**Hand-over note: visit to a supply unit**

The unit carries water, food and tools on foot over the last kilometres to its outposts, and loses people doing it. They want an unarmed four-wheeled cargo ground robot, driven by radio, and will take 300 a year.

**Work**
- Payload 150 kg, in a cargo space of at least 800 x 450 mm with sides. Loads go in over a rim no higher than 550 mm.
- 7 km/h on firm ground, 10 km on a charge, and a 15 degree slope fully laden.
- It must turn on the spot on narrow paths, laden.
- It must stop and hold if the radio link fails. A bystander must be able to stop it, and a dead robot must be pushed or towed home.

**Limits**
- At most 1,150 mm long, 950 mm wide and 700 mm high with the aerial off, to fit their trailer.
- At most 170 kg empty, so six people can lift it across a ditch.
- At least 130 mm of clearance under the hull.
- Rain, mud and blown sand: IP54. It will push through undergrowth.

**What it must fit**
- Their stock of garden-tiller wheels: 410 mm tall, 112 mm wide, centre bore 70.4 mm, four M12 studs on a 115 mm circle, rated 230 kg each.
- Their 48 V chargers. They have settled on 3,000 W of drive power in all.
- Their 868 MHz hand sets. The aerial's tip must stand at least 1 m above the ground.

**Service**
Their mechanics work outdoors with hand tools. They want to reach everything inside without unplugging anything first.

**Who builds it**
We are a welding and sheet-metal shop with a few machine tools. At this volume there is no money for press dies or moulds, and welded parts will not come out true to a tenth of a millimetre.

**Design reasoning**

**Load cases**

I size everything for 170 kg empty plus 150 kg of cargo: 320 kg, or 3,139 N.

- Slope: 3,139 x sin 15° = 812 N, plus rolling drag at 0.1 of the weight, 303 N. Total 1,115 N.
- Turning on the spot at a grip of 0.7, with axles 600 mm apart and wheels 702 mm apart: 0.7 x 3,139 x 0.3 / 0.702 = 939 N a side, or 192 N m at the wheels.
- One wheel: 785 N down and 549 N sideways.
- Undergrowth: 100 N at the aerial's tip.

**1. Steer by running the sides at different speeds**

A tiller wheel steered by 30° sweeps 205 sin 30° + 56 cos 30° = 151 mm to each side of its centre. Two of them in 950 mm leave 346 mm for cargo, and 450 is asked. A cargo floor above the tyres, at about 430 mm, would put the same 147 mm sides at 577 mm, over the loading limit. Such a robot would not turn on the spot either. So the wheels are fixed and unsprung, and the hull sits low between them.

**2. One motor a side, not one a wheel**

Four 750 W hub motors would give about 307 N each. With one wheel in the air, three give 921 N, short of the slope's 1,115 N. One 1,500 W motor a side, chained to both wheels, sends its torque to whichever wheel grips.

Two inline gearmotors would each need about 84 + 120 + 36 = 240 mm across the hull, and only 356 mm lies between the inner walls. A 25:1 hypoid gearbox turns each motor along the hull. It can be driven backward, which towing needs.

**3. Ratio, torque and brakes**

- Total ratio 25 x 22/18 = 30.6. At 3,200 rpm the wheels turn at 105 rpm: 8.1 km/h.
- Rated: 4.5 N m x 25 x 0.92 = 103 N m at the middle shaft, 126 N m at the wheels, 614 N a side. Both sides give 1,228 N for the slope.
- Peak: 206 N m at the shaft, 252 N m at the wheels, against the turn's 192.
- The 5 N m spring brakes hold 5 x 30.56 / 0.205 = 745 N a side.

A 22-tooth axle sprocket with its chain reaches 50.5 mm below the axle, and the floor is 55.5 mm below. A 30-tooth one would reach 67 mm and cut the floor.

**4. Chains and shafts in a walled channel**

Each side has an outer wall, and an inner wall about 100 mm inboard. Bearings that swivel sit on both, because a welded tub is not true.

- Axle: 30 mm, 42CrMo4. At the outer bearing, 785 N x 92 mm + 549 N x 205 mm = 185 N m, over 2,650 mm³: 70 MPa. If a jammed wheel takes its side's whole 252 N m, chain pull and twist about double that, at the sprocket's keyway. A lifted wheel, which can leave two opposite ones the whole weight, doubles the 70 as well.
- Chain: if one takes all the peak torque, 206 / 0.0366 = 5.6 kN, against a strength of 32 kN.
- Middle shaft: 25 mm, 42CrMo4. That chain pull bends it by 165 N m between its bearings: 132 MPa at the keyway, 184 with its 206 N m of twist.
- An idler in a slot sets each chain. It bends the upper run by about 15° each way and takes up to 2.9 kN; on a chain worn by 2%, at the slot's foot, about 25° and 4.8 kN. That exceeds the 4.15 kN static rating of its 6301 bearing, so a stronger one or an earlier chain change must be settled.

A turned aluminium side tube holds each middle shaft's outer bearing and seal, and guards the shaft's end. Each hub sits on a 1:10 taper, drawn on by one M12 bolt.

**5. A tub that sheds water and lifts over banks**

The tub is S235: 2.5 mm floor, 3 mm walls, both ends undercut at 45°. It is 560 mm wide, which leaves 9 mm between the lid's skirt and the ribs on the tyres' walls. Bosses for lid bolts and towing eyes are blind, so their screws let no water in.

The gearboxes alone lose 8% of 3,000 W, 240 W, so the bay needs air. It enters slots behind the lid's front skirt, passes a drained nose, filters and two 92 mm fans, and leaves through filters at the rear.

**6. Cargo floor and basket come off together**

The lid is the cargo floor: 2 mm aluminium with two ribs. Rubber strips pass the load to the inner walls and cross stiffeners. Ten M8 bolts hold lid and basket, and the middle side bolts stand 30 mm off centre, so both fit one way only. The basket's frame is 20 x 20 x 1.5 steel tube, but for one wider post.

**7. Controls on their own legs**

Controls on the basket would have to be unplugged whenever the lid comes off. Instead a console stands between the left wheels on two 30 x 2 steel conduits welded into the tub, and all its leads to the hull run down them. It carries the stop button, isolator, brake release, charge socket and mast. The left mudguard is in two halves, so the basket lifts past it. The mast is phenolic laminate, because the aerial stands inside it and metal would screen it.

**8. Power, stop and leads**

- 48 V, 40 Ah battery; 150 A fuse; isolator; contactor; two controllers of 70 A peak, 140 A together.
- The stop button is in series with contactor and brake coils. A watchdog cuts the same coils if the link fails.
- On the control board, only leads with the same pin-out share a plug.
- Bowden cables open both brakes by hand. There are no hoses.

**Making, at 300 a year**

- Tub, lid, mudguards, console: laser-cut and folded, then welded; no dies.
- Basket frame, lid ribs, rim bars: sawn stock, drilled where bolted.
- Hub flanges, bearing plates: laser-cut, then tapped; the plates' outer faces milled.
- Bosses, hub bodies, shafts, side tubes: turned; shaft seats and tapers ground.
- Gaskets and pads: cut from sheet.
- Bought: wheels, gearmotors, bearings, chains, sprockets, battery, switchgear, fans, aerial.
- Threads and seats are masked before painting.

**Assembly**

1. Weld and paint tub with console, lid, basket and hubs. Fit the towing eyes.
2. Fit bearing plates, outer bearings, sprockets, axles, inner bearings and idlers.
3. Fit fans, filters, controllers, switchgear and control board.
4. Lower in the middle shafts' inner bearings, the gearmotors and the drive sprockets. Push each side tube in with its shaft, then rivet the chains shut.
5. Fit stop button, mast, console cover and battery.
6. Lay on gasket, lid and basket; ten bolts.
7. Fit seals, hubs and wheels.

For service, the ten bolts open the tub and no lead is undone.

**Check against the brief**

| Target | Verdict |
|---|---|
| Payload 150 kg | Wheels met: 80 kg each of 230, or 160 with a wheel lifted; the lid's sag to be tested |
| Cargo space 800 x 450 | Met: 910 x 500 at the narrowest |
| Rim 550 | Met: 467; the console blocks 220 mm of the left side |
| 1,150 x 950 x 700 | Met: 1,010 x 841 x 620 |
| 170 kg empty | Met on paper: the parts' own weights add up to about 153 kg, which leaves 17 for the leads and for what larger gearboxes add; to be weighed with them |
| Clearance 130 | Met: 147, less a few millimetres of tyre squash |
| 7 km/h | Met: 8.1 |
| 15° laden | Not shown: 1,228 N, some 1,190 after chain losses, against 1,115 is 7% to spare on a guessed drag, which is to be measured; 16-tooth drive sprockets would add an eighth, at 7.2 km/h |
| Turn on the spot, laden | Not met: the motors' peak covers it, 252 N m against 192, but the gearboxes run over their rating; to be tested with larger ones |
| 10 km | To be tested: 1.92 kWh at 70% allows 484 N of mean drag |
| Stop and hold | Brakes met, 1,490 N against 812; stop button on the console, 604 mm up; link loss to be tested |
| Push or tow | Brake release and four eyes fitted; the effort to push it to be tested |
| IP54 | To be tested |
| Undergrowth | To be tested: 100 N at the aerial's tip bends its mast with 58 N m, 27 MPa |
| Wheels, 48 V, 3,000 W | Met: 70 mm pilot and four M12 on 115 mm, 48 V battery, 2 x 1,500 W; the chargers' plug, end voltage and current to be checked against socket and battery |
| 868 MHz, aerial 1 m | Met: 1.2 m; radio range to be tested |
| Opens with nothing unplugged | Tub met: no lead runs to lid or basket; the console's cover needs slack in its leads, which isn't drawn yet |

**Weak spots I accept, but for the crate's missing lashing**

- Without springs, a wheel lifts on rough ground.
- A crate longer than 910 mm lies cocked on the rim and must be strapped. The model's 934 mm crate isn't: its strap lies underneath. This stays open until a lashing over the top is worked out.

**Another I don't accept**

A laden turn puts 157 N m on a gearbox rated 130. The controllers are to allow more than the motors' rated 103 N m at the shaft for 5 s at a time, then no more than that for 10 s; this limit isn't in the model yet. At 0.5 m/s a half turn takes 3.14 x 0.351 / 0.5 = 2.2 s, or twice that if the tyres slip by half. It would shorten the overload but not cure it.

Both gearboxes need a rating of at least 180 N m, as chain losses make the 157 about 162 and the grip is a guess. They must also stand the motors' peak of 206 N m, which a jammed wheel draws, or the controllers must be capped at what they do stand. The model that follows doesn't have such gearboxes. The present ones clear floor, lid rib and battery chock by 7 mm or less, so a tub that grows round the larger ones, within the brief's size, rim height and 170 kg, has to be worked out before release.

design.py (build123d, millimetres) builds the pieces and their assembly, and ends with product, the parts list, where each made piece names the folder of its shop programs. Its other words: bodies: what moves as one, the first standing still; joins: how the copies of a body hold; joints: a tree, each at 0 in the pose drawn; stops: copies that meet at the end of a range; couples: gears, screws, belts and cables; rolls: how it runs on the floor; cables: drawn only; order: each copy with the way it comes from, and how far; show: about six seconds of the product at work; along: threaded on before the wire is fixed; carries: the load of its use; yearly: how many are made in a year; spec: the ratings, loads, sizes and flows of such a product; drives: what moves each axis; tools: tool points with their payload. Part 1 of 4:

FILE: design.py
"""Four-wheel skid-steer cargo carrier. +y is ahead, +x is its right side."""

import math
from functools import cache

from build123d import *


SIDES = (1, -1)  # right, left
CORNERS = [(side, end) for side in SIDES for end in (1, -1)]
CORNER_NAMES = ("right front", "right rear", "left front", "left rear")
SIDE_NAMES = ("right", "left")
STAND = (Align.CENTER, Align.CENTER, Align.MIN)
HANG = (Align.CENTER, Align.CENTER, Align.MAX)

# Wheels
TYRE_R, LUGS = 205, 11
AXLE_Y, AXLE_Z, WHEEL_X = 300, TYRE_R, 351
RIM_T, RIM_BORE, RIM_BOLT_PCD = 3, 70.4, 160
STUD_PCD = 115  # garden-tiller wheel, 4 x 115
STUD_ANGLES, LUG_ANGLES = (109, 219, 20, 65), (12, 1, 8, 18)
VALVE_R, VALVE_Z, BEAD_RIB = 92, 12, (128, 47)
# one half of the casing from the bead to the crown, as (radius, width from the middle)
CASING = [(118, 41), (135, 51), (156, 56), (175, 50), (186, 31), (191, 0)]
# a lug's sections from its nose to the shoulder: place across, degrees round, foot radius, top radius, width
LUG = [(-9, -27, 186, 204, 9), (-3, -23, 186, 205, 24), (14, -13, 185, 204, 27), (31, -5, 179, 202, 22), (47, -1, 167, 198, 20), (54, 0, 160, 194, 20)]

# Tub
TUB_X, TUB_Y, TUB_T, SHELL_T, TUB_BEND = 280, 477, 3, 2.5, 4
BELLY_Z, NOSE_Z, SEAT_Z = 147, 267, 314.5
BELLY_Y = TUB_Y - (NOSE_Z - BELLY_Z)  # the ends are undercut at 45 degrees
FLOOR_Z, WALL_X, MITRE = BELLY_Z + SHELL_T, TUB_X - TUB_T, math.tan(math.pi / 8)
INNER_X = 178  # bay side of the inner walls
BAR_T, BAR_W = 4, 25
WALL_Z = SEAT_Z - BAR_T
EYE_X, EYE_Z = 255, 227
EYE_BOSS, EYE_BOSS_L, EYE_THREAD = (40, 4, 18), 26, (10, 18, 8.5, 21)  # blind M10
LID_BOSS_D, LID_BOSS_HOLE, LID_BOSS_L, BOSS_NOTCH, LID_THREAD = 16, 14, 19, 11.6, (8, 12, 6.8, 15)  # blind M8
SHELL_LINE = [(end * y, z) for end in (-1, 1) for y, z in (
    (BELLY_Y - SHELL_T / 2 * MITRE, BELLY_Z + SHELL_T / 2),
    (TUB_Y - SHELL_T / 2, NOSE_Z + SHELL_T / 2 * MITRE),
    (TUB_Y - SHELL_T / 2, WALL_Z))[::end]]
STIFFENER_Y, STIFFENER_T, STIFFENER_LIP, STIFFENER_W = 358, 2, 16, 2 * INNER_X
STIFFENER_Z = FLOOR_Z + STIFFENER_Y + STIFFENER_T - BELLY_Y + SHELL_T * MITRE  # it stands on the undercut, and shuts the nose off from the bay
STIFFENER_LINE = [(STIFFENER_T / 2, STIFFENER_Z), (STIFFENER_T / 2, SEAT_Z - STIFFENER_T / 2), (STIFFENER_LIP, SEAT_Z - STIFFENER_T / 2)]

# Cooling air comes in behind the lid's front skirt, is blown over motors and gearboxes, and leaves behind the rear skirt
AIR_SLOT, AIR_SLOT_X, AIR_SLOT_Z, DRAIN_D, DRAIN_X, DRAIN_Z = (160, 14), 90, 297, 5, -150, 156
FAN, FAN_L, FAN_BORE, FAN_HUB, FAN_PITCH, FILTER_L, FAN_X, FAN_Z = 92, 38, 88, 40, 82.5, 8, 122, 261
FAN_HOLES = [(a * FAN_PITCH / 2, b * FAN_PITCH / 2) for a in SIDES for b in SIDES]
FAN_SCREWS = [(side * (FAN_X + x), FAN_Z + z) for side in SIDES for x, z in FAN_HOLES if x < 0 or z > 0]  # an axle bearing stands before the fourth

# Lid
LID_X, LID_Y, LID_Z, LID_T, LID_SKIRT = 285, 487, 320, 2, 35
LID_RIB_Y, LID_RIB_L = (-40, 255), 330
LID_GAP = LID_Z - LID_T - SEAT_Z
GASKET_T, NOSE_WEB, BEARER, BEARER_Y = 5, 18, (14, 340, 4), 190  # squeezed 30% and 12%
STRIP_R = 3  # corners of die-cut strips

# Basket
TUBE, TUBE_T, TUBE_R = 20, 1.5, 2.5
BASKET_X, BASKET_Y, BASKET_TOP, FOOT_T = 280, 475, 467, 4
RAIL_X, RAIL_Y = BASKET_X - TUBE / 2, BASKET_Y - TUBE / 2
BASKET_Z = LID_Z + FOOT_T
POST_L, CROSS_L = BASKET_TOP - BASKET_Z - 2 * TUBE, 2 * (BASKET_X - TUBE)
SIDE_BOLTS, END_BOLTS = (-365, -30, 365), (-185, 185)  # the middle bolts are off centre, so lid and basket fit one way only
LID_BOLTS = [(side * RAIL_X, y) for side in SIDES for y in SIDE_BOLTS] + [(x, end * RAIL_Y) for end in SIDES for x in END_BOLTS]
FOOT_D, BOLT_HOLE = 13, 9
SKIN_T, PANEL_TOP, PANEL_TAB_Y = 1.5, 449, 162
PANEL_X = BASKET_X + SKIN_T
GUARD_Z, GUARD_X, GUARD_DROP, GUARD_CLIP = 446, 400, 20, 26
GUARD_LINE = [(0, -SKIN_T / 2), (GUARD_X - PANEL_X, -SKIN_T / 2), (GUARD_X - PANEL_X + GUARD_DROP, -SKIN_T / 2 - GUARD_DROP)]
END_BRACE, MIDDLE_BRACE = (370, 40), (352, 52)  # height of the foot, slope

# Console on the left, between the wheels. It stands on the tub on two conduits, and carries the controls and the mast
CONSOLE_X, CONSOLE_Z, CONSOLE_W, CONSOLE_L, CONSOLE_H, CONSOLE_GAP = 289, 425, 81, 220, 140, 4
CONSOLE_FLOOR_T, CONSOLE_ROOF_T, FRAME_T, FRAME_W, FRAME_EDGE = 4, 2, 4, 14, 8
CONSOLE_COVER_T, CONSOLE_GASKET_T, CONSOLE_GASKET_GAP = 3, 2, 1.7  # the gasket as cut, and squeezed
ROOF_Z = CONSOLE_Z + CONSOLE_H
CONSOLE_SCREWS = [(a * (CONSOLE_L / 2 - FRAME_EDGE) / 3, b * (CONSOLE_H / 2 - FRAME_EDGE) / 3)  # on all four sides, so the cover presses its gasket all round
                  for a in (-3, -1, 1, 3) for b in (3, 1, -1, -3) if 3 in (abs(a), abs(b))]
CONDUIT_D, CONDUIT_T, CONDUIT_R, CONDUIT_X, CONDUIT_Y, CONDUIT_Z = 30, 2, 60, 342, 72, 289
CONDUIT_HOLE, CONDUIT_MOUTH, CONDUIT_TOP = CONDUIT_D + 0.4, INNER_X - 1, CONSOLE_Z + CONSOLE_FLOOR_T + 3
STOP_X, STOP_Y, STOP_HOLE = -330, -70, 22.3
CONTROL_HOLE, CONTROL_SCREW, CHARGE_DROP, CHARGE_HOLE = 40, 28, 30, 20.2  # isolator and brake release stand over the conduits
LEFT_GUARD_L = BASKET_Y - CONSOLE_L / 2 - CONSOLE_GAP
LEFT_BRACE_Y = BASKET_Y - LEFT_GUARD_L + TUBE / 2 + 2

# Mast
MAST_X, MAST_Y, MAST_TOP, MAST_D, MAST_WALL = -315.5, 44, 1201, 33.4, 3.4  # 1 inch pipe
CAP_D, CAP_BORE, CAP_H, CAP_T = 38, 33.5, 28, 4
SOCKET_D, SOCKET_Z, SOCKET_H, SOCKET_FLOOR, SOCKET_BORE, SOCKET_HOLE = 44, 525, 95, 8, 34, 21
SOCKET_SEAT, SOCKET_SCREWS, PAD_T, PAD_REACH, MAST_POST_W, MAST_POST_Y = SOCKET_D + 0.4, (54, 76), 2, 30, 40, 48
MAST_Z = SOCKET_Z + SOCKET_FLOOR
MAST_L = MAST_TOP - CAP_T - MAST_Z

# Side tube: the middle shaft's outer bearing housing and guard
DRUM_Z, DRUM_D, DRUM_BORE, DRUM_L, DRUM_FLOOR, DRUM_MOUTH = 229, 150, 100, 65, 18, 8
DRUM_PCD, DRUM_TAPS, DRUM_THREAD, DRUM_DRILL = 132, 6, 12, 16
DRUM_POCKET, DRUM_POCKET_R, DRUM_POCKET_UP = (26, 36, 4), 6.5, 20
DRUM_HOLE, DRUM_SINK_D, DRUM_SINK, DRUM_RING = 6.6, 11, 7, (6.2, 10, 1)  # M6 cap screws on sealing rings
DRUM_PILOT_D, DRUM_PILOT_H = 62, 8
DRUM_SCREWS = [(up, way * y) for up, y in ((-7, 39), (31, 27)) for way in SIDES]
SHAFT_Z, SHAFT_TIP = 211, 338
DRUM_SHAFT = SHAFT_Z - DRUM_Z
SHAFT_D, BEARING_D, BEARING_W, SHAFT_SEAL_D, SEAL_W = 25, 52, 18, 35, 7  # self-aligning 2205 and its seal
BEARING_SEAT_D, JOURNAL_D, STUB_D = BEARING_D - 0.02, SHAFT_D + 0.01, 19.95  # N7, k6, and the seal's track

# Drive
PITCH, ROLLER, PLATE_H, CHAIN_W, LINKS, TOOTH_W = 12.7, 8.51, 11.8, 20.6, 68, 7.2  # sealed 428 chain, on ISO 606 08B-1 teeth
PINION_TEETH, SPROCKET_TEETH, IDLER_TEETH, GEAR_RATIO = 18, 22, 15, 25
CHAIN_X = {1: 231, -1: 207}  # front and rear chain
IDLER_Y, IDLER_W, IDLER_BORE, IDLER_LOW, IDLER_HIGH = 150, 12, 12, 216, 268  # its slot takes up 2% of chain wear
SLEEVE_D, SLEEVE_BORE, SLEEVE_FLANGE = 18, 12.5, (24, 4)
SLEEVE_L, SPACER_L = (CHAIN_X[end] - IDLER_W / 2 - INNER_X - TUB_T for end in SIDES)
CHEEK_X, CHEEK_W, CHEEK_Z, CHEEK_H = INNER_X + TUB_T + SLEEVE_L + IDLER_W + SPACER_L, 60, 200, 83
UNIT_SIDE, UNIT_BOLTS, UNIT_FLANGE, UNIT_L = 108, 83, 14, 40.2  # UCF206
OVAL_L, OVAL_W, OVAL_BOLTS, OVAL_HUB, OVAL_RING, OVAL_TOTAL = 130, 68, 99, 27, 33.7, 35.8  # UCFL205
PLATE_STOCK, PLATE_T, PLATE_BORE, AXLE_HOLE, SHAFT_HOLE = 10, 9.5, 33, 45, 32
FLANGE_GASKET_T, FLANGE_GAP = 1, 0.85  # as cut, and squeezed
FLANGE_X, V_RING_W, V_RING_ROOM = TUB_X + FLANGE_GAP, 6, 42  # V-ring 30 A
AXLE_D, AXLE_X, AXLE_TIP, TAPER = 30, 136, 349, 1 / 10
TRACK_X = FLANGE_X + PLATE_T
TAPER_X = TRACK_X + V_RING_W
HUB_X, HUB_FACE_X = 292, WHEEL_X - RIM_T
HUB_D, HUB_PILOT_D, HUB_PILOT_H, HUB_FLANGE_D, HUB_FLANGE_T = 48, 70, 3, 138, 10
WASHER_D, WASHER_T = 66, 6
HUB_L, AXLE_L = HUB_FACE_X - HUB_X, AXLE_TIP - AXLE_X
AXLE_KEY, HUB_KEY, GEAR_KEY, PINION_KEY = (8, 7, 50), (8, 7, 45), (8, 7, 92), (8, 7, 56)  # DIN 6885; axle and gearbox keys have square ends
KEY_W, KEY_DEPTH, KEY_RISE = 8, 4, 3.3  # in the shaft, and in the hub
SPROCKET_L, SPROCKET_HUB, PINION_HUB = 52, 48, 44
SPROCKET_X, PINION_X = WALL_X - UNIT_L - SPROCKET_L, CHAIN_X[-1] - TOOTH_W / 2
SPROCKET_SCREW, PINION_SCREW = (CHAIN_X[1] + CHAIN_X[-1]) / 2 - SPROCKET_X, PINION_KEY[2] - 10
HUB_KEY_X, HUB_KEY_D = (TAPER_X + AXLE_TIP) / 2, 27  # the hub key lies parallel to the axis, as if in a shaft of this size
AXLE_KEYWAY = SPROCKET_X + SPROCKET_L + KEY_W / 2 - AXLE_X
END_THREAD = (12, 28, 10.2, 36)  # M12 in the end of each axle
GEAR_X, GEAR_FACE, GEAR_HOLLOW, GEAR_SPIGOT, GEAR_PCD, GEAR_OFFSET = 96, 42, 46, 70, 85, 40  # size 050 hypoid gearbox
MOTOR_D, MOTOR_Y, MOTOR_L, BRAKE_D, BRAKE_L = 107, 80, 120, 87, 36
LEVER_Z, LEVER_REACH, LEVER_SWING, ABUTMENT_Z = 20, 80, 10, -28  # the brake's hand release, from the brake's foot
ARM_L, ARM_T, ARM_BUSH_L, ARM_BRACKET_W = 100, 4, 18, 40  # the gearbox hangs on its shaft, and a rubber-bushed arm takes its torque
ARM_X = GEAR_X + GEAR_FACE
ARM_BRACKET_X = ARM_X + ARM_T + ARM_BUSH_L
SET_COLLAR_D, SET_COLLAR_L = 40, 16  # DIN 705 A 25
SHAFT_X = GEAR_X - GEAR_HOLLOW - SET_COLLAR_L
COLLAR_D, COLLAR_X, JOURNAL_X = 30, PINION_X + PINION_KEY[2], FLANGE_X - DRUM_PILOT_H
STUB_X = JOURNAL_X + BEARING_W
GEAR_SCREWS = [(a * GEAR_PCD / 8 ** 0.5, b * GEAR_PCD / 8 ** 0.5) for a in SIDES for b in SIDES]
UNIT_SCREWS = [(a * UNIT_BOLTS / 2, b * UNIT_BOLTS / 2) for a in SIDES for b in SIDES]
OVAL_SCREWS = [(way * OVAL_BOLTS / 2, 0) for way in SIDES]

# Electrics
BATTERY, BATTERY_Y, BATTERY_LEDGE = (264, 280, 146), -212, (40, 101)
BATTERY_PAD, BATTERY_PAD_X = (28, 276, 5), 100
BATTERY_Z = FLOOR_Z + 0.7 * BATTERY_PAD[2]  # the straps squeeze the pads
CHOCK = (120, 6, 25)
CHOCK_Y = BATTERY_Y + BATTERY[1] / 2 + 2 + CHOCK[1] / 2
BAND_Y, BAND_W, BAND_T, BAND_STUD_X = (-140, -225), 24, 2, 150
BAND_H = BATTERY_Z - FLOOR_Z + BATTERY[2] + BAND_T / 2
BAND_LINE = [(way * x, z) for way in (-1, 1) for x, z in (
    (BATTERY[0] / 2 + 2, BAND_H), (BATTERY[0] / 2 + 2, BAND_T / 2), (BAND_STUD_X + 11, BAND_T / 2))[::way]]
SHUNT_AT, CONTACTOR_AT, CONVERTER_AT, CONTROLLER_AT = (27, 120), (-14, 120), (0, 0), (68, 301)
SHUNT_EAR, CONTACTOR_EAR, CONVERTER_EAR, CONTROLLER_EAR, EAR_T = 56, 46, 42, 38, 4
CONTROLLER_POSTS = (-44, -22, 0, 22, 44)
# each floor stud, with the thickness that its nut holds
FLOOR_STUDS = ([(x, y + way * reach, EAR_T) for (x, y), reach in (
    (SHUNT_AT, SHUNT_EAR), (CONTACTOR_AT, CONTACTOR_EAR), (CONVERTER_AT, CONVERTER_EAR), (CONTROLLER_AT, CONTROLLER_EAR),
    ((-CONTROLLER_AT[0], CONTROLLER_AT[1]), CONTROLLER_EAR)) for way in SIDES]
    + [(side * BAND_STUD_X, y, BAND_T) for y in BAND_Y for side in SIDES])
BOARD, BOARD_T, BOARD_Z, BOARD_HOLES = (110, 80), 1.6, 260, [(a * 50, b * 35) for a in SIDES for b in SIDES]
TRAY, TRAY_T, MOUNT_H, MOUNTS = (150, 92), 2, 15, [(a * 66, b * 36) for a in SIDES for b in SIDES]
STANDOFF_H, PILLAR_H, COVER_T, COVER_NOTCH = 8, 12, 2, (90, 17)
TRAY_Y = STIFFENER_Y - MOUNT_H
BOARD_Y = TRAY_Y - STANDOFF_H
# JST connectors as series and pins; only leads with the same pin-out share a plug
SUPPLY_PLUG, SHUNT_PLUG, COIL_PLUG, STOP_PLUG, SERIAL_PLUG = ("VH", 2), ("PH", 2), ("XH", 2), ("XH", 3), ("XH", 4)
# each lead's connector, and the middle of its row of pins
PLUGS = {"shunt": (SHUNT_PLUG, (-19, -33)), "supply": (SUPPLY_PLUG, (-6, -33)), "contactor": (COIL_PLUG, (7, -33)),
         "stop": (STOP_PLUG, (-6, 33)), "left brake": (COIL_PLUG, (14, 33)), "right brake": (COIL_PLUG, (34, 33)),
         "right controller": (SERIAL_PLUG, (35, -33)), "left controller": (SERIAL_PLUG, (-35, -33))}
PLUG_PITCH = {"PH": 2, "XH": 2.5, "VH": 3.96}
# header and mated plug: length added to the row of pins, width, height above the board
PLUG_HEADER = {"PH": (3.9, 4.5, 6), "XH": (4.9, 5.8, 7), "VH": (3.9, 8.5, 3.2)}
PLUG_BODY = {"PH": (3.8, 4.5, 8), "XH": (3.2, 4.1, 10), "VH": (3.9, 10.5, 16.5)}
JACK_AT, JACK_H = (-36, 31), 16
CLIP_Y, CLIP_Z, CLIP_DROP = (180, 230), 303, 15

# Cargo
CRATE_W, CRATE_L, CRATE_H, PLANK, CRATE_FLOOR, CRATE_YAW = 503, 934, 216, 20, 18, 0.8
CRATE_REAR = 34  # overhang behind the rear rail's inner edge
BATTEN_Y, BATTEN_W, CRATE_BAND_Y, IRON_T = (-303, 91, 296), 50, (-243, 22, 218), 2
CRATE_SEAM, LID_NAILS, BATTEN_NAILS = 82, [(126, -136), (52, -131), (22, -52)], (-130, -65, 0, 65, 130)
WEB_W, WEB_T, WEB_Z, RATCHET_AT, RATCHET = 25, 1.5, 346, (205, 375), (40, 90, 37)

# ISO fasteners by thread: across flats, head height, nut height, socket head diameter, key
ISO = {3: (5.5, 2, 2.4, 5.5, 2.5), 4: (7, 2.8, 3.2, 7, 3), 5: (8, 3.5, 4.7, 8.5, 4), 6: (10, 4, 5.2, 10, 5),
       8: (13, 5.3, 6.8, 13, 6), 10: (16, 6.4, 8.4, 16, 8), 12: (18, 7.5, 10.8, 18, 10)}
WASHER_12 = (13, 24, 2.5)
# DIN 929 weld nuts by thread: across flats, height, diameter and height of the collar that centres them in the sheet
WELD_NUT = {10: (17, 8, 12.5, 1.15), 12: (19, 10, 14.8, 1.4)}
WELD_NUT_HOLE = {d: collar + 0.1 for d, (_, _, collar, _) in WELD_NUT.items()}


def polar(radius, degrees):
    return radius * math.cos(math.radians(degrees)), radius * math.sin(math.radians(degrees))


def across(x, y, z, way=1, turn=0):
    """A place whose z runs across the hull, and whose x is turned up from straight ahead."""
    return Plane((x, y, z), x_dir=(0, *polar(1, turn)), z_dir=(way, 0, 0)).location


def radial(radius, z, turn=0):
    """A place whose z points away from the z axis."""
    return Rot(0, 0, turn) * Location((radius, 0, z), (0, 90, 0))


def folded(line, thickness, radius, plane=Plane.XZ):
    """Section of a sheet bent along a centre line, with that inside radius."""
    with BuildSketch(plane) as section:
        with BuildLine():
            FilletPolyline(*line, radius=radius + thickness / 2)
        trace(line_width=thickness)
    return section.sketch


def outline(points, plane=Plane.XZ):
    with BuildSketch(plane) as section:
        Polygon(*points, align=None)
    return section.sketch


def turned(points):
    """A round body from its (radius, height) outline."""
    with BuildPart() as body:
        revolve(outline(points), Axis.Z)
    return body.part


def hexagon(flats, height):
    """A chamfered hexagon standing on z = 0."""
    corner = flats / math.sqrt(3)
    with BuildPart() as head:
        with BuildSketch():
            RegularPolygon(corner, 6)
        extrude(amount=height)
        add(turned([(0, 0), (corner + 0.2, 0), (corner + 0.2, height - 0.1 * flats), (flats / 2 - 0.1, height), (0, height)]), mode=Mode.INTERSECT)
    return head.part


def drilled(d, depth, tip=140):
    """A blind hole from z = 0 downward, with the drill's point."""
    return turned([(0, 0), (0, -depth - d / 2 / math.tan(math.radians(tip / 2))), (d / 2, -depth), (d / 2, 0)])


def tapped(d, thread, drill, depth):
    with BuildPart() as hole:
        add(drilled(drill, depth))
        Cylinder(d / 2, thread, align=HANG)
    return hole.part


def keyway(shaft_d, middle, length):
    """A round-ended keyway on the +x side of a shaft that runs along z."""
    with BuildPart() as way:
        with BuildSketch(Plane((shaft_d / 2 - KEY_DEPTH, 0, middle), x_dir=(0, 0, 1), z_dir=(1, 0, 0))):
            SlotOverall(length, KEY_W)
        extrude(amount=2 * KEY_DEPTH)
    return way.part


def channel(width, depth, height):
    """A folded U that stands on z = 0, its web on x = 0 and its legs toward +x."""
    line = [(x, way * (width - TUB_T) / 2) for way in (-1, 1) for x in (TUB_T / 2, depth)[::way]]
    with BuildPart() as piece:
        extrude(folded(line, TUB_T, TUB_T, Plane.XY), height, dir=(0, 0, 1))
    return piece.part


# ---------------------------------------------------------------- chain layout
def pitch_radius(teeth):
    return PITCH / 2 / math.sin(math.pi / teeth)


def chain_runs(idler_z):
    """The chain's way clockwise from the top of the pinion, as (length in pitches, point at a share of it)."""
    wheels = [(Vector(0, 0), pitch_radius(PINION_TEETH), PINION_TEETH),
              (Vector(IDLER_Y, idler_z - SHAFT_Z), -pitch_radius(IDLER_TEETH), IDLER_TEETH),
              (Vector(AXLE_Y, AXLE_Z - SHAFT_Z), pitch_radius(SPROCKET_TEETH), SPROCKET_TEETH)]
    runs, enter = [], 90
    for (centre, radius, teeth), (to, to_radius, _) in zip(wheels, wheels[1:] + wheels[:1]):
        span = to - centre
        leave = math.degrees(math.atan2(span.Y, span.X) + math.acos((radius - to_radius) / span.length))
        wrap = (enter - leave) % 360 if radius > 0 else -((leave - enter) % 360)
        start, stop = centre + Vector(polar(radius, leave)), to + Vector(polar(to_radius, leave))
        runs.append((abs(wrap) / 360 * teeth, lambda t, c=centre, r=radius, a=enter, w=wrap: c + Vector(polar(r, a - t * w))))
        runs.append(((stop - start).length / PITCH, lambda t, p=start, q=stop: p + (q - p) * t))
        enter = leave
    wrap = (enter - 90) % 360
    return runs + [(wrap / 360 * PINION_TEETH, lambda t: Vector(polar(wheels[0][1], enter - t * wrap)))]


def idler_height():
    """Where the idler has taken up the slack of the whole number of links."""
    low, high = IDLER_LOW, IDLER_HIGH
    while high - low > 0.001:
        z = (low + high) / 2
        low, high = (z, high) if sum(length for length, _ in chain_runs(z)) > LINKS else (low, z)
    return round(low, 2)


def chain_pins():
    pins, passed = [], 0
    for length, point in chain_runs(IDLER_Z):
        pins += [point((k - passed) / length) for k in range(math.ceil(passed), min(math.ceil(passed + length), LINKS))]
        passed += length
    return pins


IDLER_Z = idler_height()
CHAIN_PINS = chain_pins()


def axle_angle(corner):
    """The keyway's angle that seats the chain in the teeth, nearest to the way the wheel stands."""
    pin = max(CHAIN_PINS, key=lambda p: p.X)
    gap = math.degrees(math.atan2(pin.Y - AXLE_Z + SHAFT_Z, pin.X - AXLE_Y))
    gap, step = gap if CORNERS[corner][1] > 0 else 180 - gap, 360 / SPROCKET_TEETH
    return gap + step * round((STUD_ANGLES[corner] - gap) / step)


def idler_angle(end):
    """Where a gap of the idler faces the nearest roller."""
    centre = Vector(IDLER_Y, IDLER_Z - SHAFT_Z)
    pin = min(CHAIN_PINS, key=lambda p: (p - centre).length) - centre
    return math.degrees(math.atan2(pin.Y, end * pin.X))


AXLE_ANGLES = [axle_angle(k) for k in range(4)]


# ---------------------------------------------------------------- tub
def on_undercut(x, end, z):
    """z points out of the undercut end."""
    return Plane((x, end * (BELLY_Y + z - BELLY_Z), z), x_dir=(0, end, 1), z_dir=(0, end, -1)).location


EYES = [on_undercut(side * EYE_X, end, EYE_Z) for side, end in CORNERS]


@cache
def make_tub_shell():
    with BuildPart() as shell:
        extrude(folded(SHELL_LINE, SHELL_T, TUB_BEND, Plane.YZ), WALL_X, both=True)
        with Locations(*EYES):
            Cylinder(EYE_THREAD[0] / 2 + 0.5, 4 * SHELL_T, mode=Mode.SUBTRACT)
        with Locations(*[on_undercut(DRAIN_X, end, DRAIN_Z) for end in SIDES]):  # each nose drains
            Cylinder(DRAIN_D / 2, 4 * SHELL_T, mode=Mode.SUBTRACT)
        with Locations(*[(x, y, BELLY_Z) for x, y, _ in FLOOR_STUDS]):  # for M6 clinch studs
            Cylinder(3, 4 * SHELL_T, mode=Mode.SUBTRACT)
        with BuildSketch(Plane.XZ):  # air slots behind the lid's skirt
            with Locations(*[(side * AIR_SLOT_X, AIR_SLOT_Z) for side in SIDES]):
                SlotOverall(*AIR_SLOT)
        extrude(amount=TUB_Y + 1, both=True, mode=Mode.SUBTRACT)
    return shell.part


def wall_blank(inset, top, screw_hole):
    """The tub's side view, drawn in by inset."""
    slip = inset * MITRE
    half = [(BELLY_Y - slip, BELLY_Z + inset), (TUB_Y - inset, NOSE_Z + slip), (TUB_Y - inset, top)]
    with BuildSketch() as blank:
        Polygon(*half, *[(-y, z) for y, z in half[::-1]], align=None)
        fillet(blank.vertices().filter_by(lambda v: v.Y < top - 1), TUB_BEND + SHELL_T - inset)
        with Locations(*[(end * AXLE_Y, AXLE_Z) for end in SIDES]):
            Circle(AXLE_HOLE / 2, mode=Mode.SUBTRACT)
            with Locations(*UNIT_SCREWS):
                Circle(screw_hole / 2, mode=Mode.SUBTRACT)
    return blank.sketch


CONDUIT_PORTS = [(end * CONDUIT_Y, CONDUIT_Z) for end in SIDES]


def side_wall(ports):
    with BuildPart() as wall:
        with BuildSketch():
            add(wall_blank(0, WALL_Z, 10.5))
            with Locations((0, SHAFT_Z)):
                Circle(DRUM_PILOT_D / 2 + 0.15, mode=Mode.SUBTRACT)
            with Locations(*[(y, DRUM_Z + up) for up, y in DRUM_SCREWS]):  # for M6 clinch nuts
                Circle(8.7 / 2, mode=Mode.SUBTRACT)
            for port in ports:
                with Locations(port):
                    Circle(CONDUIT_HOLE / 2, mode=Mode.SUBTRACT)
        extrude(amount=TUB_T)
    return wall.part


@cache
def make_right_wall():
    return side_wall([])


@cache
def make_left_wall():
    return side_wall(CONDUIT_PORTS)


def idler_slot():
    with BuildSketch() as slot:
        with Locations((0, (IDLER_LOW + IDLER_HIGH) / 2)):
            SlotCenterToCenter(IDLER_HIGH - IDLER_LOW, IDLER_BORE + 1, rotation=90)
    return slot.sketch


@cache
def make_inner_wall():
    with BuildPart() as wall:
        with BuildSketch():
            add(wall_blank(SHELL_T, SEAT_Z, WELD_NUT_HOLE[10]))
            with Locations(*[(end * TUB_Y, SEAT_Z) for end in SIDES]):  # the end bars and their bosses fill these notches
                Rectangle(2 * BAR_W + 0.4, 2 * BAR_T + 0.4, mode=Mode.SUBTRACT)
            with Locations(*[(end * RAIL_Y, SEAT_Z + LID_GAP) for end in SIDES]):
                Rectangle(BOSS_NOTCH, 2 * LID_BOSS_L + 0.4, mode=Mode.SUBTRACT)
            with Locations((0, SHAFT_Z)):
                Circle(SHAFT_HOLE / 2, mode=Mode.SUBTRACT)
                with Locations(*OVAL_SCREWS):
                    Circle(WELD_NUT_HOLE[12] / 2, mode=Mode.SUBTRACT)
            with Locations(*[(end * IDLER_Y, 0) for end in SIDES]):
                add(idler_slot(), mode=Mode.SUBTRACT)
            with Locations(*CONDUIT_PORTS):
                Circle(CONDUIT_HOLE / 2, mode=Mode.SUBTRACT)
            with Locations(*[(y, CLIP_Z) for y in CLIP_Y]):
                Circle(3, mode=Mode.SUBTRACT)
        extrude(amount=TUB_T)
    return wall.part


def stiffener(mounts):
    with BuildPart() as sheet:
        extrude(folded(STIFFENER_LINE, STIFFENER_T, STIFFENER_T, Plane.YZ), STIFFENER_W / 2, both=True)
        with BuildSketch(Plane.XZ):
            with Locations(*[(side * FAN_X, FAN_Z) for side in SIDES]):
                Circle(FAN_BORE / 2)
            with Locations(*FAN_SCREWS):
                Circle(4.5 / 2)
            for x, z in mounts:  # for M4 clinch nuts
                with Locations((x, BOARD_Z + z)):
                    Circle(5.4 / 2)
        extrude(amount=-STIFFENER_T, mode=Mode.SUBTRACT)
    return sheet.part


@cache
def make_stiffener():
    """Carries the fans and the control tray.."""
    return stiffener(MOUNTS)


@cache
def make_rear_stiffener():
    return stiffener([])


def rim_bar(length, holes, edge):
    """Flat bar along x from its outer edge at y = 0, drilled for the lid bosses."""
    with BuildPart() as bar:
        Box(length, BAR_W, BAR_T, align=(Align.CENTER, Align.MAX, Align.MIN))
        with Locations(*[(x, -edge, BAR_T) for x in holes]):
            Hole(LID_BOSS_HOLE / 2)
    return bar.part


@cache
def make_side_bar():
    return rim_bar(2 * (TUB_Y - BAR_W), SIDE_BOLTS, TUB_X - RAIL_X)


@cache
def make_end_bar():
    return rim_bar(2 * TUB_X, END_BOLTS, TUB_Y - RAIL_Y)


def blind_boss(flange_d, flange_t, shank_d, length, thread):
    """Hangs from z = 0. It is welded all round and its thread is blind, so its screw lets no water in."""
    with BuildPart() as boss:
        Cylinder(shank_d / 2, length, align=HANG)
        chamfer(boss.edges().group_by(Axis.Z)[0], 0.5)
        Cylinder(flange_d / 2, flange_t, align=HANG)
        add(tapped(*thread), mode=Mode.SUBTRACT)
    return boss.part


@cache
def make_lid_boss():
    """The lid is clamped on its flange, which sets the gasket's squeeze.."""
    return blind_boss(LID_BOSS_D, LID_GAP, LID_BOSS_HOLE - 0.2, LID_BOSS_L, LID_THREAD)


@cache
def make_eye_boss():
    """Spreads a towing eye's pull over the shell."""
    return blind_boss(*EYE_BOSS, EYE_BOSS_L, EYE_THREAD)


@cache
def make_idler_cheek():
    """Holds the outer end of an idler's bolt. It is welded in against a gauge as long as sleeve, idler and spacer.."""
    with BuildPart() as cheek:
        add(channel(CHEEK_W, WALL_X - CHEEK_X, CHEEK_H))
        with BuildSketch(Plane.YZ):
            with Locations((0, -CHEEK_Z)):
                add(idler_slot())
        extrude(amount=TUB_T, mode=Mode.SUBTRACT)
    return cheek.part


@cache
def make_arm_bracket():
    """Anchors a gearbox's torque arm to floor and inner wall.."""
    with BuildPart() as bracket:
        add(channel(ARM_BRACKET_W, INNER_X - ARM_BRACKET_X, SHAFT_Z - FLOOR_Z + ARM_BRACKET_W / 2))
        with Locations(across(0, 0, SHAFT_Z - FLOOR_Z)):
            Cylinder(WELD_NUT_HOLE[10] / 2, TUB_T, align=STAND, mode=Mode.SUBTRACT)
    return bracket.part


# ---------------------------------------------------------------- lid
def lid_line(half):
    return [(way * (half - LID_T / 2), z) for way in (-1, 1) for z in (-LID_T / 2, -LID_SKIRT)[::way]]


@cache
def make_lid():
    corner = 2 * LID_T  # each bend ends where the next one begins
    with BuildPart() as lid:
        extrude(folded(lid_line(LID_X), LID_T, LID_T), LID_Y - corner, both=True)
        extrude(folded(lid_line(LID_Y), LID_T, LID_T, Plane.YZ), LID_X - corner, both=True)
        with Locations(*[(0, end * (LID_Y - LID_T / 2), -corner) for end in SIDES]):  # the end skirts close the corners
            Box(2 * LID_X, LID_T, LID_SKIRT - corner, align=HANG)
        with Locations(*[(side * (LID_X - LID_T / 2), 0, -corner) for side in SIDES]):
            Box(LID_T, 2 * (LID_Y - LID_T - 0.5), LID_SKIRT - corner, align=HANG)
        with Locations(*LID_BOLTS):
            Hole(BOLT_HOLE / 2)
        with BuildSketch(Plane.YZ):  # the skirts clear the side tubes
            with Locations((0, DRUM_Z - LID_Z)):
                Circle(DRUM_D / 2 + 2)
        extrude(amount=LID_X + 1, both=True, mode=Mode.SUBTRACT)
        with BuildSketch(Plane.YZ):  # the left one clears the conduits too
            with Locations((0, CONDUIT_Z - LID_Z - CONDUIT_D / 2)):
                RectangleRounded(2 * CONDUIT_Y + CONDUIT_D + 6, 2 * CONDUIT_D + 4, 10)
        extrude(amount=-LID_X - 1, mode=Mode.SUBTRACT)
    return lid.part


@cache
def make_lid_gasket():  # closed-cell sponge, soft enough for the lid to squeeze between its bolts
    with BuildPart() as gasket:
        with BuildSketch():
            RectangleRounded(2 * TUB_X, 2 * TUB_Y, 3)
            RectangleRounded(2 * (TUB_X - BAR_W), 2 * (TUB_Y - BAR_W), 5, mode=Mode.SUBTRACT)
            with Locations(*[(side * (BEARER[1] + NOSE_WEB) / 2, end * (TUB_Y + BEARER_Y + BEARER[1] / 2) / 2) for side, end in CORNERS]):
                Rectangle(NOSE_WEB, TUB_Y - BEARER_Y - BEARER[1] / 2)  # with the bearers, these webs shut the noses off from the bays
            with Locations(*LID_BOLTS):
                Circle((LID_BOSS_D - 0.5) / 2, mode=Mode.SUBTRACT)  # it grips the bosses
        extrude(amount=GASKET_T)
    return gasket.part


@cache
def make_lid_bearer():
    """Passes the cargo's weight from the lid to an inner wall or a stiffener.."""
    with BuildPart() as bearer:
        with BuildSketch():
            RectangleRounded(*BEARER[:2], STRIP_R)
        extrude(amount=BEARER[2])
    return bearer.part


# ---------------------------------------------------------------- basket
def square_tube(length, bolts=(), width=TUBE):
    """Along x about its middle; each bolt passes a foot's sleeve from below."""
    with BuildPart() as tube:
        with BuildSketch(Plane.YZ):
            RectangleRounded(width, TUBE, TUBE_R)
            RectangleRounded(width - 2 * TUBE_T, TUBE - 2 * TUBE_T, TUBE_R - TUBE_T, mode=Mode.SUBTRACT)
        extrude(amount=length / 2, both=True)
        for x in bolts:
            with Locations((x, 0)):
                Cylinder(BOLT_HOLE / 2, TUBE, align=STAND, mode=Mode.SUBTRACT)
                Cylinder(FOOT_D / 2, TUBE, align=HANG, mode=Mode.SUBTRACT)
    return tube.part


@cache
def make_upper_side_rail():
    return square_tube(2 * BASKET_Y)


@cache
def make_lower_side_rail():
    return square_tube(2 * BASKET_Y, SIDE_BOLTS)


@cache
def make_upper_end_rail():
    return square_tube(CROSS_L)


@cache
def make_lower_end_rail():
    return square_tube(CROSS_L, END_BOLTS)


@cache
def make_post():
    return square_tube(POST_L)


@cache
def make_mast_post():  # keeps cargo from pressing the panel against the console
    return square_tube(POST_L, width=MAST_POST_W)


@cache
def make_lid_rib():
    return square_tube(LID_RIB_L)


def brace_length(foot, slope):
    """Along the tube's axis, from the side panel to the mudguard."""
    rise = GUARD_Z - SKIN_T - foot - TUBE / 2 / math.cos(math.radians(slope))
    return rise / math.sin(math.radians(slope))


def brace(foot, slope):
    half = brace_length(foot, slope) / 2
    with BuildPart() as tube:
        add(square_tube(2 * half + 2 * TUBE))
        split(bisect_by=Plane((-half, 0, 0), z_dir=(*polar(1, -slope), 0)))
        split(bisect_by=Plane((half, 0, 0), z_dir=(*polar(-1, 90 - slope), 0)))
    return tube.part


@cache
def make_end_brace():
    return brace(*END_BRACE)


@cache
def make_middle_brace():
    return brace(*MIDDLE_BRACE)


def brace_place(side, y, foot, slope):
    out, down = polar(brace_length(foot, slope) / 2, slope)
    run, rise = polar(1, slope)
    return Plane((side * (PANEL_X + out), y, GUARD_Z - SKIN_T - down), x_dir=(side * run, 0, rise), z_dir=(0, -side, 0)).location


@cache
def make_side_panel():
    with BuildPart() as panel:
        with BuildSketch():
            with Locations((0, (BASKET_Z + PANEL_TOP) / 2)):
                Rectangle(2 * BASKET_Y - 4, PANEL_TOP - BASKET_Z)
            with Locations(*[(end * PANEL_TAB_Y, PANEL_TOP) for end in SIDES]):  # welded to the upper rail here
                SlotOverall(26, 8)
        extrude(amount=SKIN_T)
    return panel.part


def mudguard(half):
    (x, z), skirt = GUARD_LINE[2], GUARD_CLIP
    with BuildPart() as guard:
        extrude(folded(GUARD_LINE, SKIN_T, SKIN_T), half, both=True)
        with BuildSketch(Plane((x, 0, z), x_dir=(1, 0, -1), z_dir=(1, 0, 1))):  # the skirt's corners are clipped
            for end in SIDES:
                Polygon(*[(-skirt, end * half), (1, end * (half - skirt - 1)), (1, end * half)][::end], align=None)
        extrude(amount=SKIN_T, both=True, mode=Mode.SUBTRACT)
    return guard.part


@cache
def make_right_mudguard():
    return mudguard(BASKET_Y)


@cache
def make_left_mudguard():
    """One before the console and one behind it, so the basket lifts off past it.."""
    return mudguard(LEFT_GUARD_L / 2)


@cache
def make_basket_foot():
    """Spacer under a lower rail; its sleeve keeps the bolt from crushing the tube."""
    sleeve = FOOT_D / 2 - 0.15
    with BuildPart() as foot:
        Cylinder(TUBE / 2 - 0.5, FOOT_T, align=STAND)
        Cylinder(sleeve, FOOT_T + TUBE - TUBE_T, align=STAND)
        chamfer(foot.edges().group_by(Axis.Z)[-1], 0.3)
        Hole(BOLT_HOLE / 2)
    return foot.part


# ---------------------------------------------------------------- console
@cache
def make_conduit():
    """Welded into both left walls; it takes the leads past the tyres."""
    with BuildPart() as conduit:
        with BuildLine(Plane.XZ):
            FilletPolyline((0, 0), (CONDUIT_MOUTH - CONDUIT_X, 0), (CONDUIT_MOUTH - CONDUIT_X, CONDUIT_TOP - CONDUIT_Z), radius=CONDUIT_R)
        with BuildSketch(Plane.YZ):
            Circle(CONDUIT_D / 2)
            Circle(CONDUIT_D / 2 - CONDUIT_T, mode=Mode.SUBTRACT)
        sweep()
    return conduit.part


def console_plate(thickness, *holes):
    """Floor or roof, from the console's back at x = 0; holes are (x, y, diameter) in the hull."""
    with BuildPart() as plate:
        with BuildSketch():
            Rectangle(CONSOLE_W, CONSOLE_L, align=(Align.MAX, Align.CENTER))
            fillet(vertices().group_by(Axis.X)[-1], 2 * SKIN_T)
            for x, y, d in holes:
                with Locations((x + CONSOLE_X, y)):
                    Circle(d / 2, mode=Mode.SUBTRACT)
        extrude(amount=thickness)
    return plate.part


@cache
def make_console_floor():
    return console_plate(CONSOLE_FLOOR_T, *[(-CONDUIT_X, end * CONDUIT_Y, CONDUIT_HOLE) for end in SIDES])


@cache
def make_console_roof():
    return console_plate(CONSOLE_ROOF_T, (STOP_X, STOP_Y, STOP_HOLE), (MAST_X, MAST_Y, SOCKET_SEAT))


@cache
def make_console_shell():
    line = [(x, way * (CONSOLE_L - SKIN_T) / 2) for way in (-1, 1) for x in (-SKIN_T / 2, -CONSOLE_W)[::way]]
    with BuildPart() as shell:
        extrude(folded(line, SKIN_T, SKIN_T, Plane.XY), CONSOLE_H - CONSOLE_FLOOR_T - CONSOLE_ROOF_T, dir=(0, 0, 1))
    return shell.part


def console_front(thickness, screw_hole, opening=True):
    with BuildPart() as front:
        with BuildSketch():
            RectangleRounded(CONSOLE_L, CONSOLE_H, 3)
            if opening:
                RectangleRounded(CONSOLE_L - 2 * FRAME_W, CONSOLE_H - 2 * FRAME_W, 8, mode=Mode.SUBTRACT)
            with Locations(*CONSOLE_SCREWS):
                Circle(screw_hole / 2, mode=Mode.SUBTRACT)
        extrude(amount=thickness)
    return front.part


@cache
def make_console_frame():
    return console_front(FRAME_T, 5)


@cache
def make_console_gasket():
    return console_front(CONSOLE_GASKET_T, 5.5)


CONTROL_SCREWS = [(0, way * CONTROL_SCREW) for way in SIDES]


@cache
def make_console_cover():
    with BuildPart() as cover:
        add(console_front(CONSOLE_COVER_T, 5.5, False))
        with Locations(*[(end * CONDUIT_Y, 0) for end in SIDES]):
            Hole(CONTROL_HOLE / 2)
            with Locations(*CONTROL_SCREWS):  # for M5 clinch nuts
                Hole(6.4 / 2)
        with Locations((0, -CHARGE_DROP)):
            Hole(CHARGE_HOLE / 2)
    return cover.part


# ---------------------------------------------------------------- mast
@cache
def make_socket_pad():
    """A shelf in the console's corner that holds the socket's foot.."""
    back, end = -CONSOLE_X - SKIN_T - MAST_X, CONSOLE_L / 2 - SKIN_T - MAST_Y
    with BuildPart() as pad:
        with BuildSketch():
            Polygon((-PAD_REACH, -PAD_REACH), (back, -PAD_REACH), (back, end), (-PAD_REACH, end), align=None)
            fillet(vertices(), 3)
            Circle(SOCKET_SEAT / 2, mode=Mode.SUBTRACT)
        extrude(amount=PAD_T)
    return pad.part


@cache
def make_mast_socket():
    with BuildPart() as socket:
        Cylinder(SOCKET_D / 2, SOCKET_H, align=STAND)
        with Locations((0, 0, SOCKET_H)):
            Hole(SOCKET_BORE / 2, SOCKET_H - SOCKET_FLOOR)
            Hole(SOCKET_HOLE / 2)
        chamfer(socket.edges().filter_by(GeomType.CIRCLE).group_by(Axis.Z)[-1], 0.5)
        with Locations(*[across(0, 0, z, -1) for z in SOCKET_SCREWS]):
            Cylinder(3, SOCKET_D, align=STAND, mode=Mode.SUBTRACT)
    return socket.part


@cache
def make_mast():
    with BuildPart() as mast:
        with BuildSketch():
            Circle(MAST_D / 2)
            Circle(MAST_D / 2 - MAST_WALL, mode=Mode.SUBTRACT)
        extrude(amount=MAST_L)
    return mast.part


@cache
def make_mast_cap():
    with BuildPart() as cap:
        Cylinder(CAP_D / 2, CAP_H, align=STAND)
        fillet(cap.edges().group_by(Axis.Z)[-1], 3)
        Cylinder(CAP_BORE / 2, CAP_H - CAP_T, align=STAND, mode=Mode.SUBTRACT)
        chamfer(cap.edges().filter_by(GeomType.CIRCLE).group_by(Axis.Z)[0].sort_by(SortBy.RADIUS)[0], 0.5)
    return cap.part


@cache
def make_mast_boot():
    """Stretched 5% over mast and socket, it keeps rain out of the console.."""
    inside = [(0.95 * d / 2, z) for d, z in ((SOCKET_D, -10), (SOCKET_D, 0), (MAST_D, 8), (MAST_D, 22))]
    return turned(inside + [(r + 3, z) for r, z in inside[::-1]])


@cache
def make_antenna():  # with its N plug
    with BuildPart() as antenna:
        Cylinder(13, 70, align=STAND)
        Cylinder(10, MAST_L - 30, align=STAND)
        with Locations((0, 0, MAST_L - 30)):
            Cylinder(13, 30, align=STAND)
        Cylinder(10, 26, align=HANG)
        Cylinder(5, 38, align=HANG)
    return antenna.part


# ---------------------------------------------------------------- axles, hubs and middle shafts
def taper_radius(x):
    return (AXLE_D - TAPER * (x - TAPER_X)) / 2


@cache
def make_axle():
    with BuildPart() as axle:
        add(turned([(0, 0), (AXLE_D / 2 - 1.5, 0), (AXLE_D / 2, 4), (AXLE_D / 2, TAPER_X - AXLE_X),
                    (taper_radius(AXLE_TIP - 1), AXLE_L - 1), (taper_radius(AXLE_TIP - 1) - 1, AXLE_L), (0, AXLE_L)]))
        add(keyway(AXLE_D, 0, 2 * AXLE_KEYWAY), mode=Mode.SUBTRACT)  # open-ended, so the key slides into its sprocket
        add(keyway(HUB_KEY_D, HUB_KEY_X - AXLE_X, HUB_KEY[2]), mode=Mode.SUBTRACT)
        with Locations((0, 0, AXLE_L)):
            add(tapped(*END_THREAD), mode=Mode.SUBTRACT)
    return axle.part


@cache
def make_middle_shaft():
    """It runs in two self-aligning bearings, and the gearbox floats on its inner end."""
    collar, journal, stub, length = (x - SHAFT_X for x in (COLLAR_X, JOURNAL_X, STUB_X, SHAFT_TIP))
    with BuildPart() as shaft:
        add(turned([(0, 0), (SHAFT_D / 2 - 1, 0), (SHAFT_D / 2, 3), (SHAFT_D / 2, collar), (COLLAR_D / 2, collar), (COLLAR_D / 2, journal), (JOURNAL_D / 2, journal),
                    (JOURNAL_D / 2, stub - 1), (JOURNAL_D / 2 - 1, stub), (STUB_D / 2, stub), (STUB_D / 2, length), (0, length)]))
        fillet(shaft.edges().group_by(Axis.Z)[-1], 5)
        add(keyway(SHAFT_D, 0, 2 * collar), mode=Mode.SUBTRACT)  # open-ended, for both keys
    return shaft.part


@cache
def make_hub_boss():
    """The end bolt draws it onto the axle's taper. Its inner end backs the V-ring and keeps sand off it."""
    seat, top = TAPER_X - HUB_X, HUB_L + HUB_PILOT_H
    with BuildPart() as boss:
        add(turned([(V_RING_ROOM / 2, 0), (HUB_D / 2 - 0.5, 0), (HUB_D / 2, 0.5), (HUB_D / 2, HUB_L), (HUB_PILOT_D / 2, HUB_L), (HUB_PILOT_D / 2, top - 0.5),
                    (HUB_PILOT_D / 2 - 0.5, top), (taper_radius(HUB_X + top), top), (AXLE_D / 2, seat), (V_RING_ROOM / 2, seat)]))
        Box(HUB_KEY_D / 2 + KEY_RISE, KEY_W, top, align=(Align.MIN, Align.CENTER, Align.MIN), mode=Mode.SUBTRACT)
    return boss.part


@cache
def make_hub_flange():
    with BuildPart() as flange:
        with BuildSketch():
            Circle(HUB_FLANGE_D / 2)
            with PolarLocations(HUB_FLANGE_D / 2 + 5, 4, 45):
                Circle(30, mode=Mode.SUBTRACT)
            fillet(vertices().filter_by(lambda v: abs(math.hypot(v.X, v.Y) - HUB_FLANGE_D / 2) < 0.01 and min(abs(v.X), abs(v.Y)) > 1), 8)
            Circle(HUB_D / 2 + 0.15, mode=Mode.SUBTRACT)
            with PolarLocations(STUD_PCD / 2, 4):
                Circle(6, mode=Mode.SUBTRACT)
        extrude(amount=HUB_FLANGE_T)
    return flange.part


@cache
def make_end_washer():
    with BuildPart() as washer:
        Cylinder(WASHER_D / 2, WASHER_T, align=STAND)
        Hole(6.5)
    return washer.part

def plate_blank(bore, screw_hole):
    with BuildSketch() as blank:
        RectangleRounded(UNIT_SIDE, UNIT_SIDE, (UNIT_SIDE - UNIT_BOLTS) / 2)
        with PolarLocations(UNIT_SIDE / 2 + 8, 4):
            Circle(28, mode=Mode.SUBTRACT)
        Circle(bore / 2, mode=Mode.SUBTRACT)
        with Locations(*UNIT_SCREWS):
            Circle(screw_hole / 2, mode=Mode.SUBTRACT)
    return blank.sketch


@cache
def make_bearing_plate_gasket():
    with BuildPart() as gasket:
        extrude(plate_blank(AXLE_HOLE, 10.5), FLANGE_GASKET_T)
    return gasket.part


@cache
def make_bearing_plate():
    """Nut plate of an outer flange unit. The V-ring runs on its milled face, and so needs no centring.."""
    with BuildPart() as plate:
        extrude(plate_blank(PLATE_BORE, 10), PLATE_T)
    return plate.part


@cache
def make_side_tube():
    """x is up. The shaft runs below the tube's middle."""
    seat, shoulder = BEARING_SEAT_D / 2, BEARING_W - DRUM_PILOT_H
    with BuildPart() as drum:
        add(turned([(0, 0), (DRUM_D / 2, 0), (DRUM_D / 2, DRUM_L - 1), (DRUM_D / 2 - 1, DRUM_L), (DRUM_BORE / 2 + DRUM_MOUTH, DRUM_L),
                    (DRUM_BORE / 2, DRUM_L - DRUM_MOUTH), (DRUM_BORE / 2, DRUM_FLOOR), (0, DRUM_FLOOR)]))
        with Locations((DRUM_SHAFT, 0)):  # pilot, bearing seat and seal seat
            Cylinder(DRUM_PILOT_D / 2, DRUM_PILOT_H, align=HANG)
            add(turned([(0, -DRUM_PILOT_H), (seat + 0.5, -DRUM_PILOT_H), (seat, 0.5 - DRUM_PILOT_H), (seat, shoulder),
                        (SHAFT_SEAL_D / 2, shoulder), (SHAFT_SEAL_D / 2, DRUM_FLOOR), (0, DRUM_FLOOR)]), mode=Mode.SUBTRACT)
        with BuildSketch(Plane.XY.offset(DRUM_FLOOR)):
            with Locations((DRUM_POCKET_UP, 0)):
                RectangleRounded(*DRUM_POCKET[:2], DRUM_POCKET_R)
        extrude(amount=-DRUM_POCKET[2], mode=Mode.SUBTRACT)
        with Locations(*[(x, y, DRUM_FLOOR) for x, y in DRUM_SCREWS]):
            Cylinder(DRUM_HOLE / 2, DRUM_FLOOR, align=HANG, mode=Mode.SUBTRACT)
            Cylinder(DRUM_SINK_D / 2, DRUM_SINK, align=HANG, mode=Mode.SUBTRACT)
        with Locations((0, 0, DRUM_L)):
            with PolarLocations(DRUM_PCD / 2, DRUM_TAPS):
                add(tapped(6, DRUM_THREAD, 5, DRUM_DRILL), mode=Mode.SUBTRACT)
    return drum.part


@cache
def make_side_tube_gasket():
    with BuildPart() as gasket:
        with BuildSketch():
            Circle(DRUM_D / 2 - 1)
            with Locations((DRUM_SHAFT, 0)):
                Circle(DRUM_PILOT_D / 2 + 0.5, mode=Mode.SUBTRACT)
            with Locations(*DRUM_SCREWS):
                Circle(DRUM_HOLE / 2, mode=Mode.SUBTRACT)
        extrude(amount=FLANGE_GASKET_T)
    return gasket.part


def idler_sleeve(length):
    """Its flange bridges the slot; one bolt clamps sleeve, idler's inner ring and spacer between inner wall and cheek."""
    with BuildPart() as sleeve:
        Cylinder(SLEEVE_D / 2, length, align=STAND)
        chamfer(sleeve.edges().group_by(Axis.Z)[-1], 0.3)
        Cylinder(SLEEVE_FLANGE[0] / 2, SLEEVE_FLANGE[1], align=STAND)
        Hole(SLEEVE_BORE / 2)
    return sleeve.part


@cache
def make_idler_sleeve():
    return idler_sleeve(SLEEVE_L)


@cache
def make_idler_spacer():
    return idler_sleeve(SPACER_L)


# ---------------------------------------------------------------- brackets and boards
@cache
def make_battery_pad():  # closed-cell sponge
    with BuildPart() as pad:
        with BuildSketch():
            RectangleRounded(*BATTERY_PAD[:2], STRIP_R)
        extrude(amount=BATTERY_PAD[2])
    return pad.part


@cache
def make_battery_chock():
    """Takes the pack's weight when the robot runs into something."""
    with BuildPart() as chock:
        Box(*CHOCK, align=STAND)
    return chock.part


@cache
def make_battery_strap():
    with BuildPart() as band:
        extrude(folded(BAND_LINE, BAND_T, BAND_T), BAND_W / 2, both=True)
        with Locations(*[(side * BAND_STUD_X, 0) for side in SIDES]):
            Hole(3.5)
    return band.part


@cache
def make_control_tray():
    with BuildPart() as tray:
        with BuildSketch():
            RectangleRounded(*TRAY, 6)
            with Locations(*MOUNTS):
                Circle(4.5 / 2, mode=Mode.SUBTRACT)
            with Locations(*BOARD_HOLES):  # for M3 clinch standoffs
                Circle(4.2 / 2, mode=Mode.SUBTRACT)
        extrude(amount=TRAY_T)
    return tray.part


@cache
def make_control_board():
    with BuildPart() as board:
        with BuildSketch():
            Rectangle(*BOARD)
            with Locations(*BOARD_HOLES):
                Circle(3.2 / 2, mode=Mode.SUBTRACT)
            with Locations(JACK_AT):  # pin and legs of the SMA jack
                Circle(1.5 / 2, mode=Mode.SUBTRACT)
                with GridLocations(5.08, 5.08, 2, 2):
                    Circle(1.7 / 2, mode=Mode.SUBTRACT)
            (series, pins), at = PLUGS["supply"]
            with Locations(at), GridLocations(PLUG_PITCH[series], 0, pins, 1):  # posts of the JST VH header
                Circle(1.7 / 2, mode=Mode.SUBTRACT)
        extrude(amount=BOARD_T)
    return board.part


@cache
def make_board_cover():
    with BuildPart() as cover:
        with BuildSketch():
            Rectangle(*BOARD)
            with Locations(*[(0, way * BOARD[1] / 2) for way in SIDES]):  # the plugs stay in reach
                Rectangle(COVER_NOTCH[0], 2 * COVER_NOTCH[1], mode=Mode.SUBTRACT)
            fillet(vertices(), 2)
            with Locations(*BOARD_HOLES):
                Circle(3.4 / 2, mode=Mode.SUBTRACT)
        extrude(amount=COVER_T)
    return cover.part


# ---------------------------------------------------------------- bought wheels
def casing(inset, seat=101.4):
    """The tyre's section from bead to bead, drawn in by inset."""
    half = [(r - inset * (r - CASING[0][0]) / (CASING[-1][0] - CASING[0][0]), z * (1 - inset / CASING[2][1])) for r, z in CASING]
    bead = [(seat, 35 - inset), (112, 35 - inset)]
    with BuildSketch(Plane.XZ) as section:
        with BuildLine():
            Spline(*half, *[(r, -z) for r, z in half[-2::-1]])
            Polyline(half[0], *bead[::-1], *[(r, -z) for r, z in bead], (half[0][0], -half[0][1]))
        make_face()
    return section.sketch


def lug():
    sections = []
    for z, turn, foot, top, width in LUG:
        with BuildSketch(Plane((0, 0, z), x_dir=(*polar(1, turn), 0), z_dir=(0, 0, 1))) as section:
            Polygon((foot, -width / 2 - 3), (top - 0.4, -width / 2), (top - 0.4, width / 2), (foot, width / 2 + 3), align=None)
        sections.append(section.sketch)
    with BuildPart() as bar:
        loft(sections)
        with Locations((LUG[-1][3] - 11, 0, LUG[-1][0])):  # the notch in its shoulder
            Box(14, 7, 6, mode=Mode.SUBTRACT)
    return bar.part


@cache
def make_tyre():
    outer = lug()
    inner = Rot(0, 0, 180 / LUGS) * mirror(outer, Plane.XY)
    with BuildPart() as tyre:
        revolve(casing(0), Axis.Z)
        with Locations(*[(0, 0, way * (CASING[2][1] - 1)) for way in SIDES]):  # sidewall ribs
            Torus(CASING[2][0] + 2, 2)
        with Locations(*[(0, 0, way * BEAD_RIB[1]) for way in SIDES]):  # bead ribs
            Torus(BEAD_RIB[0], 1.5)
        with PolarLocations(0, LUGS):
            add([outer, inner])
        revolve(casing(6), Axis.Z, mode=Mode.SUBTRACT)
    return tyre.part


def valve_place():
    return Location((VALVE_R, 0, VALVE_Z), (0, -50, 0))


@cache
def make_inner_tube():
    with BuildPart() as tube:
        revolve(casing(6, 101.5), Axis.Z)
        revolve(casing(7.5, 103), Axis.Z, mode=Mode.SUBTRACT)
        with Locations(valve_place()):
            Cylinder(4, 26, align=STAND)
            Cylinder(4, 16, align=HANG)
            with Locations((0, 0, 18)):
                Cylinder(4.8, 12, align=STAND)
    return tube.part


def rim_half(valve):
    line = [(RIM_BORE / 2, RIM_T / 2), (93, RIM_T / 2), (95, 18), (100, 24), (100, 36.5), (112, 36.5), (119, 45)]
    with BuildPart() as rim:
        revolve(folded(line, RIM_T, 1.5), Axis.Z)
        with PolarLocations(STUD_PCD / 2, 4):
            Hole(6.5)
        with PolarLocations(RIM_BOLT_PCD / 2, 4, 45):
            Hole(BOLT_HOLE / 2)
        if valve:
            with Locations(valve_place()):
                Cylinder(4, 30, mode=Mode.SUBTRACT)
    return rim.part


@cache
def make_outer_rim():
    return rim_half(True)


@cache
def make_inner_rim():
    return rim_half(False)


# ---------------------------------------------------------------- bought drive parts
@cache
def make_bearing_housing():
    with BuildPart() as housing:
        with BuildSketch():
            RectangleRounded(UNIT_SIDE, UNIT_SIDE, (UNIT_SIDE - UNIT_BOLTS) / 2)
            with Locations(*UNIT_SCREWS):
                Circle(6, mode=Mode.SUBTRACT)
        extrude(amount=UNIT_FLANGE)
        with Locations((0, 0, UNIT_FLANGE)):
            Cone(39.5, 36.8, 17, align=STAND)
        with Locations(Location((30, 0, 23.5), (0, 90, 0))):  # grease nipple
            Cylinder(3.5, 14, align=STAND)
            Cylinder(2.2, 18, align=STAND)
        add(turned([(0, 0), (45, 0), (45, 5), (29.5, 5), (29.5, 8.5), (19.9, 8.5), (19.9, 27.5), (29.5, 27.5), (29.5, 31), (0, 31)]), mode=Mode.SUBTRACT)
    return housing.part


@cache
def make_oval_housing():
    with BuildPart() as housing:
        with BuildSketch():
            with BuildLine():
                Polyline((OVAL_BOLTS / 2 + 6, 14), (13, 31), (-13, 31), (-OVAL_BOLTS / 2 - 6, 14), (-OVAL_BOLTS / 2 - 6, -14), (-13, -31), (13, -31), (OVAL_BOLTS / 2 + 6, -14), close=True)
            make_face()
            Circle(OVAL_W / 2)
            with Locations(*OVAL_SCREWS):
                Circle((OVAL_L - OVAL_BOLTS) / 2)
                Circle(8, mode=Mode.SUBTRACT)
        extrude(amount=UNIT_FLANGE)
        with Locations((0, 0, UNIT_FLANGE)):
            Cone(OVAL_W / 2 - 1, OVAL_W / 2 - 3, OVAL_HUB - UNIT_FLANGE, align=STAND)
        add(turned([(0, 0), (27, 0), (27, 8.5), (OVAL_RING / 2 + 0.05, 8.5), (OVAL_RING / 2 + 0.05, 23.5), (25, 23.5), (25, OVAL_HUB), (0, OVAL_HUB)]), mode=Mode.SUBTRACT)
    return housing.part
